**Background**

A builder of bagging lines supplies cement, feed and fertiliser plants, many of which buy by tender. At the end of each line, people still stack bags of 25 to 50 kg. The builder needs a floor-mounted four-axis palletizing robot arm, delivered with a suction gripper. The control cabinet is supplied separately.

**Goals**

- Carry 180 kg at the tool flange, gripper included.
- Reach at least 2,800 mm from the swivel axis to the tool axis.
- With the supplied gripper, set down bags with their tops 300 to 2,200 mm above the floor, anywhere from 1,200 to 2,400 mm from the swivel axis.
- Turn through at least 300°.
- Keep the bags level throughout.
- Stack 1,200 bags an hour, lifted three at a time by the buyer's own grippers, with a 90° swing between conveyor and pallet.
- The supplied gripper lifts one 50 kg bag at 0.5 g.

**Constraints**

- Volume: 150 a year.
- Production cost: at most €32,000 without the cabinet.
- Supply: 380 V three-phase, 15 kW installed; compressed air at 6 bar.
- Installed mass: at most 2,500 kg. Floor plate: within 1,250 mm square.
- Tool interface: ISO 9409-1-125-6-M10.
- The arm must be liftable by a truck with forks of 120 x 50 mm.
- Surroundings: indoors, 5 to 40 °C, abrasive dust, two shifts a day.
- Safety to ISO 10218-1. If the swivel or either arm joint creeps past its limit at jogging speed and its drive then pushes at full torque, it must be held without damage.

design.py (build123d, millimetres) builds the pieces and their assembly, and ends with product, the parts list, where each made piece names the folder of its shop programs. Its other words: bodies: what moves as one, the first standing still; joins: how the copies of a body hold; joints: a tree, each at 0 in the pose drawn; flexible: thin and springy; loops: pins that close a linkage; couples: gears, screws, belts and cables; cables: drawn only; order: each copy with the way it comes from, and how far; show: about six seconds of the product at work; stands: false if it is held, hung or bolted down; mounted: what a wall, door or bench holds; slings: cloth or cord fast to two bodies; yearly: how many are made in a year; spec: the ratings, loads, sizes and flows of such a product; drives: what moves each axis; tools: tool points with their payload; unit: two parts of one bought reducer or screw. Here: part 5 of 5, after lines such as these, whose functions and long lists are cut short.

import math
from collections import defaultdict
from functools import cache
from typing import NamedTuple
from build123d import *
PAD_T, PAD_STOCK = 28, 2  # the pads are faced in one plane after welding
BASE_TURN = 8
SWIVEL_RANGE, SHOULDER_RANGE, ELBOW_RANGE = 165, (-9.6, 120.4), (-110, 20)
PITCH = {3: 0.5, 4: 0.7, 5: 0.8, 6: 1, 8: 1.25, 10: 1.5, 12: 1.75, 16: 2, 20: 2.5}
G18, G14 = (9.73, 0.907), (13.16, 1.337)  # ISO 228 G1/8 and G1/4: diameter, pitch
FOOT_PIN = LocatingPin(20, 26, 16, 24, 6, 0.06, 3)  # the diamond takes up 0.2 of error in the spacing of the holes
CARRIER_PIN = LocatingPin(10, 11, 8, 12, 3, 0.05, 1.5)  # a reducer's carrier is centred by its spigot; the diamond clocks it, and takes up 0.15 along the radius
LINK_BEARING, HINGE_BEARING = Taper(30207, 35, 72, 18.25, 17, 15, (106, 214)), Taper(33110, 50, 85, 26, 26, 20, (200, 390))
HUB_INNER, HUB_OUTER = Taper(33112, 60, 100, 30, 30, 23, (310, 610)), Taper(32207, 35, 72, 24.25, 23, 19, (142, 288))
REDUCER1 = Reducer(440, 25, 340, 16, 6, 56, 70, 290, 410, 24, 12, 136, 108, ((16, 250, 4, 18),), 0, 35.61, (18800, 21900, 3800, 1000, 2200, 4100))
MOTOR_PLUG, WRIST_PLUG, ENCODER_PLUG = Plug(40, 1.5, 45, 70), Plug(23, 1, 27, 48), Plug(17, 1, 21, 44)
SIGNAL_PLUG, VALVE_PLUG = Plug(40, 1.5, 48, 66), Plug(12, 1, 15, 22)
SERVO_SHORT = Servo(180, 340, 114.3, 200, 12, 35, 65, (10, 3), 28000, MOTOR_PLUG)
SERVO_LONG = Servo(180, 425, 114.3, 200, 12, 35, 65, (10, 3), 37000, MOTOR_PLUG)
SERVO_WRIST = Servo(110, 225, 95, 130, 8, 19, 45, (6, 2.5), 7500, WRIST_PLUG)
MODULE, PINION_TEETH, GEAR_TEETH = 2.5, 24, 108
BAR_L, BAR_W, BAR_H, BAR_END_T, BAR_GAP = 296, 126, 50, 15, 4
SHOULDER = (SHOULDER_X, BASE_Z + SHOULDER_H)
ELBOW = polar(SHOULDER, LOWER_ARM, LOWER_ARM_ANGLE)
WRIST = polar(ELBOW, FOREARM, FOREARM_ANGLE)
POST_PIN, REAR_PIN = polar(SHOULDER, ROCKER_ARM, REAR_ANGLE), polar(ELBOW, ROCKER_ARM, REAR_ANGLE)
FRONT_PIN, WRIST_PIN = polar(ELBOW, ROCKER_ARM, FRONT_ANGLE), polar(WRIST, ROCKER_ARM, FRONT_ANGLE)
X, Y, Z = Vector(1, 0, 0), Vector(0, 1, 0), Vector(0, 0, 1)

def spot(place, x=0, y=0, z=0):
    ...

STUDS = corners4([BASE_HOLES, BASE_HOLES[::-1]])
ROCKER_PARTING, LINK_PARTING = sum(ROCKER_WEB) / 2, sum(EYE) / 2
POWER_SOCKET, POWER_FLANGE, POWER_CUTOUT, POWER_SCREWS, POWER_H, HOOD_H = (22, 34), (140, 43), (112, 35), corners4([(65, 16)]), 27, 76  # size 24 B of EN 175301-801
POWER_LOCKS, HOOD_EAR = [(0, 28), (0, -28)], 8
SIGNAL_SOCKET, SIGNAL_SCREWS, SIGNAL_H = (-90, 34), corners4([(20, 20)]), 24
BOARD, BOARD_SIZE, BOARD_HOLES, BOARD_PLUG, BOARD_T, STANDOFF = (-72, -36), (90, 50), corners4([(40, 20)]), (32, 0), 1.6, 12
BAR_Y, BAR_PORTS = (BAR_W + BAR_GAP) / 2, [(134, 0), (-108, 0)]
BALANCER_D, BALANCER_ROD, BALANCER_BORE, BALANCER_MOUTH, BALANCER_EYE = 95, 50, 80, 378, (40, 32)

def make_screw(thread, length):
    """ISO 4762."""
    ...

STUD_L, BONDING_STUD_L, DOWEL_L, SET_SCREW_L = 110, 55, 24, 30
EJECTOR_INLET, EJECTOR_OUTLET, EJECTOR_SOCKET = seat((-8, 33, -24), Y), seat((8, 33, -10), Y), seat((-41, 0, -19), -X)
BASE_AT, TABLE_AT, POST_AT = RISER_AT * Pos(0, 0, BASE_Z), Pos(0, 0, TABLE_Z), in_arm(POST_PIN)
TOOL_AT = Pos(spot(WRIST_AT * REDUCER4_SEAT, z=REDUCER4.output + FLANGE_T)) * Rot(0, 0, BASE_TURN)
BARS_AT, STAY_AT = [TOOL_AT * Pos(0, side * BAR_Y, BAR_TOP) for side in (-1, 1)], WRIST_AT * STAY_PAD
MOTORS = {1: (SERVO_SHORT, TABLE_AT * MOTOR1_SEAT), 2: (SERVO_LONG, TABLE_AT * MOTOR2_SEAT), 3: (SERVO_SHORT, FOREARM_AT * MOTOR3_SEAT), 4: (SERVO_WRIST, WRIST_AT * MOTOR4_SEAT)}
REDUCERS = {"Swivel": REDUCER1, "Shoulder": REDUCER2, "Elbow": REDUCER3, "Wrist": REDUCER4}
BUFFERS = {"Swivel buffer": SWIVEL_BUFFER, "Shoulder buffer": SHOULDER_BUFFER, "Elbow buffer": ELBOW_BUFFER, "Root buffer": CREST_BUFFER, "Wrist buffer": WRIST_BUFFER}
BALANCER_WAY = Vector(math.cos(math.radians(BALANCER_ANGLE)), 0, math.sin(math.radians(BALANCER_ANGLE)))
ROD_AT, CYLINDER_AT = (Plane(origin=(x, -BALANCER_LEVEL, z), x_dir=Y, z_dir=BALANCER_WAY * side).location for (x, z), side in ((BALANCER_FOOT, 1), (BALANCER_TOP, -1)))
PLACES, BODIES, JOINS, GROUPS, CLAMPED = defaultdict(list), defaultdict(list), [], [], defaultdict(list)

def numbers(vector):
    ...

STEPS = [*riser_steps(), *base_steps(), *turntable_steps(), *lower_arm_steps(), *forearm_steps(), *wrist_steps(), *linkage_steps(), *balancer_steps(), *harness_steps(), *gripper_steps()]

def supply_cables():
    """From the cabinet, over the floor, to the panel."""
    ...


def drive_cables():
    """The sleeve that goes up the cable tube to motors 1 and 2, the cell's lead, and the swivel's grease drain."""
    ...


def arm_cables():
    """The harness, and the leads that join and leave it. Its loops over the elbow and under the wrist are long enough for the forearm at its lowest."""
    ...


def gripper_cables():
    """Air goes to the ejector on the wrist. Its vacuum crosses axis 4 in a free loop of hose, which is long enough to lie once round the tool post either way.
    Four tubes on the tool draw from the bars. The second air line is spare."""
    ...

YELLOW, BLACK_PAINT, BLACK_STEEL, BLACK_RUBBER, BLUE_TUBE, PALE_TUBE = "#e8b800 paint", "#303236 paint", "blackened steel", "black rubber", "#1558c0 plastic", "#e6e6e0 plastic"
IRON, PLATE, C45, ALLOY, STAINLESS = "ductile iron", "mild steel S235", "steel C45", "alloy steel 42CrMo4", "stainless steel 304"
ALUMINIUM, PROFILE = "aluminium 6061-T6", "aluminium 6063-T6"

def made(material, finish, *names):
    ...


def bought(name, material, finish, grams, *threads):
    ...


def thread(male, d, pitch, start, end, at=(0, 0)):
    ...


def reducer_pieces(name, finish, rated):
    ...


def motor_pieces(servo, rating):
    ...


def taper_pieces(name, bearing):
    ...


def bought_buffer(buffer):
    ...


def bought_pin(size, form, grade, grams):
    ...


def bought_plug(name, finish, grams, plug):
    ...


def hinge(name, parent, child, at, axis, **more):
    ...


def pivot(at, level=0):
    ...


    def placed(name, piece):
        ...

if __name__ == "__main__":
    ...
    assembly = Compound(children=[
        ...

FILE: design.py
        *placed("Painted screw M12x45", make_screw(12, 45)),  # Painted screw M12x45
        *placed("Screw M12x50", make_screw(12, 50)),  # Screw M12x50
        *placed("Screw M16x50", make_screw(16, 50)),  # Screw M16x50
        *placed("Painted screw M16x50", make_screw(16, 50)),  # Painted screw M16x50
    ])

# Charged to 175 bar, the balancer pushes 34.4 kN open and 53.5 kN closed. It comes assembled, with a sealed spherical roller bearing in each eye.
BALANCER = "gas spring balancer 95/50, stroke 180, 53.5 kN, with filling valve, self-aligning eyes, bellows and band clamp"
BALL_BEARING = "deep groove ball bearing 61828, 140 x 175 x 18"
CUP = "bellows suction cup 40 mm, 2.5 folds, silicone, G1/8 male stem with flow check valve, 42 N"
POWER = "rectangular heavy-duty connector set size 24 B: panel socket and screw-locked plug with cable gland; coded, 690 V, 10 contacts of 70 A and 6 of 30 A, earth first, IP65"
# Screws are of class 12.9, tightened to torque with threadlocker; those in the gripper are A2-70, and its M8 get 16 N m in the aluminium.
SCREW_FINISH = {"Screw M12x50": YELLOW, **dict.fromkeys(["Screw M5x8", "Screw M8x50", "Screw M16x50"], "zinc steel"), **dict.fromkeys(["Screw M8x25", "Screw M8x30", "Screw M10x20"], "stainless steel")}
product = {
    "name": "Four-axis palletizing robot",
    "yearly": 150,
    "pieces": {
        **made(IRON, BLACK_PAINT, "Base"),
        **made(IRON, YELLOW, "Turntable", "Post", "Lower arm", "Forearm", "Rocker", "Rear link", "Upper link", "Wrist housing"),
        **made(PLATE, BLACK_PAINT, "Riser foot", "Riser wall", "Riser top", "Connector panel", "Battery cover", "Base bracket"),
        "Foot pad": {**made(PLATE, BLACK_PAINT, "Foot pad")["Foot pad"], "threads": [thread(False, 20, PITCH[20], PAD_T, 0, p) for p in STUDS[:2]]},
        **made(PLATE, YELLOW, "Keeper", "Corner plate", "Edge plate", "Fork plate", "Knee plate", "Head plate", "Clamp plate", "Elbow bracket", "Wrist bracket", "Tub plate", "Shroud cover", "Ejector stay"),
        **made(C45, YELLOW, "Ring cap", "Hinge cap", "Pin cover", "End plate", "Stop block"), **made(C45, BLACK_PAINT, "Swivel stop"),
        **made(C45, BLACK_STEEL, "Tool flange", "Cable tube", "Eye spacer", "Hinge spacer"),
        **made(ALLOY, "steel", "Link pin", "Rocker pin", "Hinge pin", "Balancer pin", "Pinion", "Centre gear"),
        **made(STAINLESS, "stainless steel", "Tool disc", "Tool tube", "Gusset", "Tool foot"),
        **made(ALUMINIUM, "aluminium", "Bar adapter"), **made(PROFILE, "aluminium", "Vacuum bar"), **made(ALUMINIUM, "#2b3f9c anodised", "Bar end"),
        **made("rubber NBR", BLACK_RUBBER, "Bar gasket"), **made("PA12", "black plastic", "Tube liner"), **made("FR4", "green plastic", "Battery board"),
        # The swivel's main bearings are rated for a tilting moment of 20.6 kN m; 180 kg at full reach ask 16.
        **reducer_pieces("Swivel", "#1c1d20 paint", 3136), **reducer_pieces("Shoulder", YELLOW, 7000), **reducer_pieces("Elbow", YELLOW, 4900), **reducer_pieces("Wrist", YELLOW, 600),
        **motor_pieces(SERVO_SHORT, "4.5 kW, 29 N m at 1500 rpm, 87 N m at peak, 1.5 N m/A, to 4000 rpm"), **motor_pieces(SERVO_LONG, "4.5 kW, 36 N m at 1200 rpm, 108 N m at peak, 1.5 N m/A, to 4000 rpm"),
        **motor_pieces(SERVO_WRIST, "1.5 kW, 7.2 N m at 2000 rpm, 21.6 N m at peak, 1.1 N m/A, to 5000 rpm"),
        **{name: {"bought": "ISO4762 " + name.split()[-1], "finish": YELLOW if "Painted" in name else SCREW_FINISH.get(name, BLACK_STEEL)} for name in PLACES if "crew M" in name},
        "Set screw": {"bought": f"ISO4026 M8x{SET_SCREW_L}", "finish": BLACK_STEEL},
        "Stud": {"bought": f"ROD M20x{STUD_L}", "finish": BLACK_STEEL}, "Stud nut": {"bought": "ISO4032 M20", "finish": BLACK_STEEL}, "Stud washer": {"bought": "ISO7089 M20", "finish": BLACK_STEEL},
        "Bonding stud": {"bought": f"ROD M8x{BONDING_STUD_L}", "finish": "zinc steel"}, "Bonding nut": {"bought": "ISO4032 M8", "finish": "zinc steel"},
        "Dowel": bought(f"hardened dowel pin 10 m6 x {DOWEL_L}", "steel", "steel", 15),
        "Foot dowel": bought_pin(FOOT_PIN, "round", "e8", 99), "Diamond dowel": bought_pin(FOOT_PIN, "diamond", "e8", 79), "Carrier diamond pin": bought_pin(CARRIER_PIN, "diamond", "d8", 9),
        **taper_pieces("Bearing", LINK_BEARING), **taper_pieces("Hinge", HINGE_BEARING), **taper_pieces("Hub inner", HUB_INNER), **taper_pieces("Hub outer", HUB_OUTER),
        "Bore circlip": {**bought("bore circlip DIN 472 72 x 2.5, groove 75 x 2.65", "spring steel", BLACK_STEEL, 20), "flexible": True},  # pliers close it, and it springs into its groove
        "Support washer": bought("support washer DIN988 S 56 x 72 x 3", "spring steel", "steel", 38),
        "Gear bearing inner": bought(BALL_BEARING, "steel", "steel", 520), "Gear bearing outer": bought(BALL_BEARING, "steel", "steel", 330),
        **{name: bought_buffer(buffer) for name, buffer in BUFFERS.items()},
        "Pivot seal": bought("rotary shaft seal 45 x 62 x 8, type A, nbr", "rubber NBR", BLACK_RUBBER, 14),
        "Hinge seal": bought("rotary shaft seal 65 x 85 x 8, type A, nbr", "rubber NBR", BLACK_RUBBER, 30), "Hub seal": bought("rotary shaft seal 80 x 100 x 10, type A, nbr", "rubber NBR", BLACK_RUBBER, 62),
        "Tube seal": bought("rotary shaft seal 100 x 120 x 12, type A, nbr", "rubber NBR", BLACK_RUBBER, 55),
        "Grease plug": bought("taper screw plug DIN906 M10x1, steel, hexagon socket 5", "steel", YELLOW, 4, thread(True, 10, 1, 0, -8)),
        "Tube O-ring": bought("O-ring 142 x 3, nbr", "rubber NBR", BLACK_RUBBER, 4), "Shim": bought("shim rings DIN988 35 x 45, 0.5 in all", "steel", "steel", 2.5),
        "Motor O-ring": bought("O-ring 114 x 2, nbr", "rubber NBR", BLACK_RUBBER, 1.4), "Wrist motor O-ring": bought("O-ring 95 x 2, nbr", "rubber NBR", BLACK_RUBBER, 1.2),
        "Hinge shim": bought("shim rings DIN988 65 x 85, 0.5 in all", "steel", "steel", 9), "Cap shim": bought("shim rings DIN988 56 x 72, 0.5 in all", "steel", "steel", 6),
        "Balancer cylinder": bought(BALANCER, "steel", "#1c1d20 paint", 9600), "Balancer rod": bought(BALANCER, "steel", "chrome", 6800),
        "Bellows": {**bought(BALANCER, "rubber", BLACK_RUBBER, 160), "flexible": True}, "Band clamp": bought(BALANCER, "stainless steel", "stainless steel", 40),
        "Harness clamp": bought("two-hole saddle clamp for 32 mm conduit, zinc-plated steel with rubber liner", "steel", "zinc steel", 32),
        "Motor plug": bought_plug("circular power plug M40, keyed, with cable clamp, 630 V 70 A, IP67", "nickel", 360, MOTOR_PLUG),
        "Wrist motor plug": bought_plug("circular power plug M23, keyed, with cable clamp, 630 V 30 A, IP67", "nickel", 110, WRIST_PLUG),
        "Encoder plug": bought_plug("circular signal plug M17, keyed, with cable clamp, 12 poles, 60 V 3 A, IP67", "nickel", 55, ENCODER_PLUG),
        "Panel socket": bought(POWER, "aluminium", "#55585c paint", 380, *[thread(False, 6, PITCH[6], POWER_H, POWER_H - 18, p) for p in POWER_LOCKS]),
        "Supply plug": bought(POWER, "aluminium", BLACK_PAINT, 620),
        "Signal socket": bought("circular signal panel socket M40, keyed, 48 poles, 60 V 3 A, IP67", "zinc", "nickel", 190, thread(True, *SIGNAL_PLUG[:2], SIGNAL_H, 4)),
        "Signal plug": bought_plug("circular signal plug M40, keyed, with cable clamp, 48 poles, 60 V 3 A, IP67", "#55585c paint", 380, SIGNAL_PLUG),
        "Valve plug": bought_plug("circular plug M12, A-coded, 5 poles, 24 V 4 A, IP67", "black plastic", 14, VALVE_PLUG),
        "User socket": bought("circular bulkhead socket M16 with cap, 12 poles, 24 V 3 A", "brass", "nickel", 60, thread(True, 16, 1.5, 0, -14)),
        "Air union": bought("bulkhead push-in union for 8 mm tube, M16x1.5, 10 bar", "brass", "nickel", 38, thread(True, 16, 1.5, 0, -20)),
        "Drain union": bought("bulkhead push-in union for 8 mm tube, M16x1.5, 10 bar", "brass", "nickel", 38, thread(True, 16, 1.5, 0, -20)),
        "Blanking plug": bought("blanking plug for an 8 mm push-in union", "brass", "nickel", 12),
        "Union nut": bought("bulkhead nut M16x1.5", "brass", "nickel", 5, thread(False, 16, 1.5, 0, -5)),
        "Standoff": bought("hexagon standoff M3 x 12, male and female, brass", "brass", "nickel", 2.5, thread(True, 3, 0.5, 0, -5), thread(False, 3, 0.5, STANDOFF, STANDOFF - 8)),
        "Earth lug": bought("ring terminal M6 with toothed washer, for 10 mm2 earth lead", "copper", "tin", 4),
        "Vacuum fitting": bought("push-in pneumatic fitting G1/4, 8 mm tube, straight, 10 bar", "brass", "nickel", 17, thread(True, *G14, 0, -7)),
        "Hose fitting": bought("all-metal push-in hose fitting G1/8 for 8 mm tube, 16 across flats, for vacuum and grease", "brass", "nickel", 14, thread(True, *G18, 0, -7)),
        "Distributor": bought("push-in distributor, one to four 8 mm tubes, on an M8 stud, for vacuum and 10 bar", "brass", "black plastic", 48, thread(True, 8, PITCH[8], 0, -7)),
        # This gripper is rated for one bag of 50 kg, lifted at 0.5 g: 740 N. Its 42 cups hold 1760 N, and 1180 with a third of them uncovered and shut. The 180 kg are the flange's.
        "Cup stem": bought(CUP, "aluminium", "aluminium", 4, thread(True, *G18, 0, 7.5)), "Suction cup": bought(CUP, "silicone", "#0f5fb4 rubber", 17),
        "Ejector": bought("multi-stage vacuum ejector 6 bar, -85 kPa, with normally open 24 V 2 W valve, non-return valve, blow-off and vacuum switch", "aluminium", "black plastic", 190,
                          {**thread(True, *VALVE_PLUG[:2], 0, 0), "from": numbers(EJECTOR_SOCKET.position), "to": numbers(spot(EJECTOR_SOCKET, z=-11))}),
    },
    "bodies": dict(BODIES),
    "joins": JOINS,
    "joints": [
        # The controller's monitored limits stop each axis from speed. A buffer lies 1.5 degrees beyond each limit of axes 1 to 3. It holds the drive's peak torque,
        # and takes the loaded arm at jogging speed, 250 mm/s at the tool; those of the swivel take 370 J, a fifth of its top speed at full reach.
        hinge("swivel", "base", "turntable", TABLE_AT.position, Z, range=[BASE_TURN - SWIVEL_RANGE, BASE_TURN + SWIVEL_RANGE]),
        # Shoulder and elbow limit each other: the forearm stays between 21 degrees above level and 110 below. Beyond, the buffer on the forearm's crest meets the rocker's horn,
        # 16 degrees short of the parallelogram's dead centre, or the one on its pedestal meets the wrist's lug. The links carry either blow along their length.
        hinge("shoulder", "turntable", "lower arm", pivot(SHOULDER), Y, range=list(SHOULDER_RANGE), after={"elbow": -21}),
        hinge("elbow", "lower arm", "forearm", pivot(ELBOW), Y, range=list(ELBOW_RANGE), after={"shoulder": 79.5}),
        hinge("flange", "wrist", "flange", TOOL_AT.position, Z, range=[-360, 360]),
        # The next six are passive. They have no range of their own here, and go only as far as the loops take them
        hinge("wrist hinge", "forearm", "wrist", pivot(WRIST), Y),
        hinge("rocker hub", "lower arm", "rocker", pivot(ELBOW, ROCKER_PARTING), Y),
        hinge("post pin", "turntable", "rear link", pivot(POST_PIN, LINK_PARTING), Y),
        hinge("front pin", "rocker", "upper link", pivot(FRONT_PIN, LINK_PARTING), Y),
        hinge("balancer foot", "turntable", "piston rod", ROD_AT.position, Y),
        {"name": "balancer", "type": "slide", "on": "piston rod", "moves": "cylinder", "at": numbers(spot(CYLINDER_AT, z=BALANCER_MOUTH)), "axis": numbers(BALANCER_WAY)},
        hinge("centre gear", "turntable", "centre gear", TABLE_AT.position, Z),
        *[hinge(f"{name} rotor", body, f"{name} rotor", MOTORS[axis][1].position, direction)
          for axis, name, body, direction in ((1, "swivel", "turntable", Z), (2, "shoulder", "turntable", Y), (3, "elbow", "forearm", Y), (4, "wrist", "wrist", Z))],
    ],
    "loops": [{"between": ["rear link", "rocker"], "at": numbers(pivot(REAR_PIN, LINK_PARTING)), "axis": [0, 1, 0]},
              {"between": ["upper link", "wrist"], "at": numbers(pivot(WRIST_PIN, LINK_PARTING)), "axis": [0, 1, 0]},
              {"between": ["cylinder", "lower arm"], "at": numbers(CYLINDER_AT.position), "axis": [0, 1, 0]}],
    "couples": [{"follows": "centre gear", "drive": "swivel", "ratio": -REDUCER1.ratio, "between": ["Swivel input sleeve-1", "Swivel crank-1"], "unit": True},
                {"follows": "swivel rotor", "drive": "centre gear", "ratio": -GEAR_TEETH / PINION_TEETH, "between": ["Pinion-1", "Centre gear-1"]},
                *[{"follows": f"{name.lower()} rotor", "drive": joint, "ratio": side * REDUCERS[name].ratio, "between": [f"{name} input gear-1", f"{name} crank-1"], "unit": True}
                  for name, joint, side in (("Shoulder", "shoulder", 1), ("Elbow", "elbow", -1), ("Wrist", "flange", 1))]],
    "slings": [["Bellows-1", "cylinder", "piston rod"]],  # a bellows, which folds and never comes taut
    # Rated: the motor's torque x ratio x 0.85, within the reducer's rating. Peak: three times the motor's torque, within the reducer's peak.
    # With 180 kg, tool included, the elbow holds 4190 N m, as the links carry the wrist's overhang.
    # The shoulder holds most with the arm 55 degrees forward: 11660 less the balancer's 5520. At full reach it is 12950 less 8300.
    # Speed is the top speed, not the speed at rated torque. Lifting 180 kg at it takes 9 kW of the elbow's motor and 11 of the shoulder's, for under a second
    # and within their rated current; the 4.5 kW are their mean over a cycle.
    "drives": [{"joint": "swivel", "by": ["Short motor stator-1", "Short motor rotor-1"], "rated": 3100, "peak": 7800, "speed": 130, "brake": True},
               {"joint": "shoulder", "by": ["Long motor stator-1", "Long motor rotor-1"], "rated": 6200, "peak": 17500, "speed": 105, "brake": True},
               {"joint": "elbow", "by": ["Short motor stator-2", "Short motor rotor-2"], "rated": 4750, "peak": 12250, "speed": 110, "brake": True},
               {"joint": "flange", "by": ["Wrist motor stator-1", "Wrist motor rotor-1"], "rated": 490, "peak": 1480, "speed": 300, "brake": True}],
    "tools": [{"on": "Tool flange-1", "at": numbers(TOOL_AT.position), "payload_kg": 180}],  # the rating includes the tool, whose 14 kg are drawn as well
    # The cabinet holds the breakers, the drives with their overload trips, the 24 V supply and the stop circuit; a stop cuts the drives and lets all four brakes close.
    # Its monitored limits must be safety-rated, to performance level d, for speed as well as position, and set to stop the loaded arm short of its buffers.
    # Rails, through the power socket: four drive outputs, 380 V three-phase, 20 / 24 / 20 / 7 A rated and limited to 38 / 68 / 50 / 20 A for the peak torques; 24 V 4 A for the brakes; earth.
    # Rails, through the signal socket: 5 V 1 A for the encoders; 24 V 1 A for the gripper. The battery board feeds 3.6 V to the encoders when the cabinet is off.
    # Motors 1 and 2: a power lead (6 mm2, with the brake pair) and a signal lead (encoder, thermistor) each, from drives 1 and 2, in one sleeve up the cable tube.
    # Motors 3 and 4: the same leads (4 and 1.5 mm2) from drives 3 and 4, in the harness. Ejector valve and vacuum switch: the cabinet's I/O board, by a lead in the harness; the user socket is spare.
    # Leads and tubes that share the harness are drawn as one, and those of one socket start at its middle
    "cables": [*supply_cables(), *drive_cables(), *arm_cables(), *gripper_cables()],
    "order": GROUPS + STEPS,
    "show": [{"move": {"shoulder": 72, "elbow": -25}, "seconds": 1.4}, {"move": {"shoulder": 35, "elbow": -22}, "seconds": 0.8},
             {"move": {"swivel": 100, "flange": 90}, "seconds": 1.3}, {"move": {"shoulder": 78, "elbow": -52}, "seconds": 1},
             {"move": {"swivel": 0, "shoulder": 0, "elbow": 0, "flange": 0}, "seconds": 1.6}],
    "stands": False,
    "mounted": ["Riser foot-1"],  # by eight M24 floor anchors, which are left out
    "spec": {"grams": 2194000, "volts": 380, "watts": 15000, "mates": [["Tool flange-1", "PCD 125"]],
             "loads": [{"on": "Tool flange-1", "newtons": 1770, "way": [0, 0, -1], "at": numbers(TOOL_AT.position)}],
             # One of the 42 ways, from behind a cup's stem to a fitting; the pressure is one of suction, below the room's
             "flows": [{"of": "air", "bar": 0.85, "in": numbers(spot(BARS_AT[0], z=9 - BAR_H)), "out": numbers(spot(BARS_AT[0], *BAR_PORTS[0], -10)), "bore": 4}]},
}
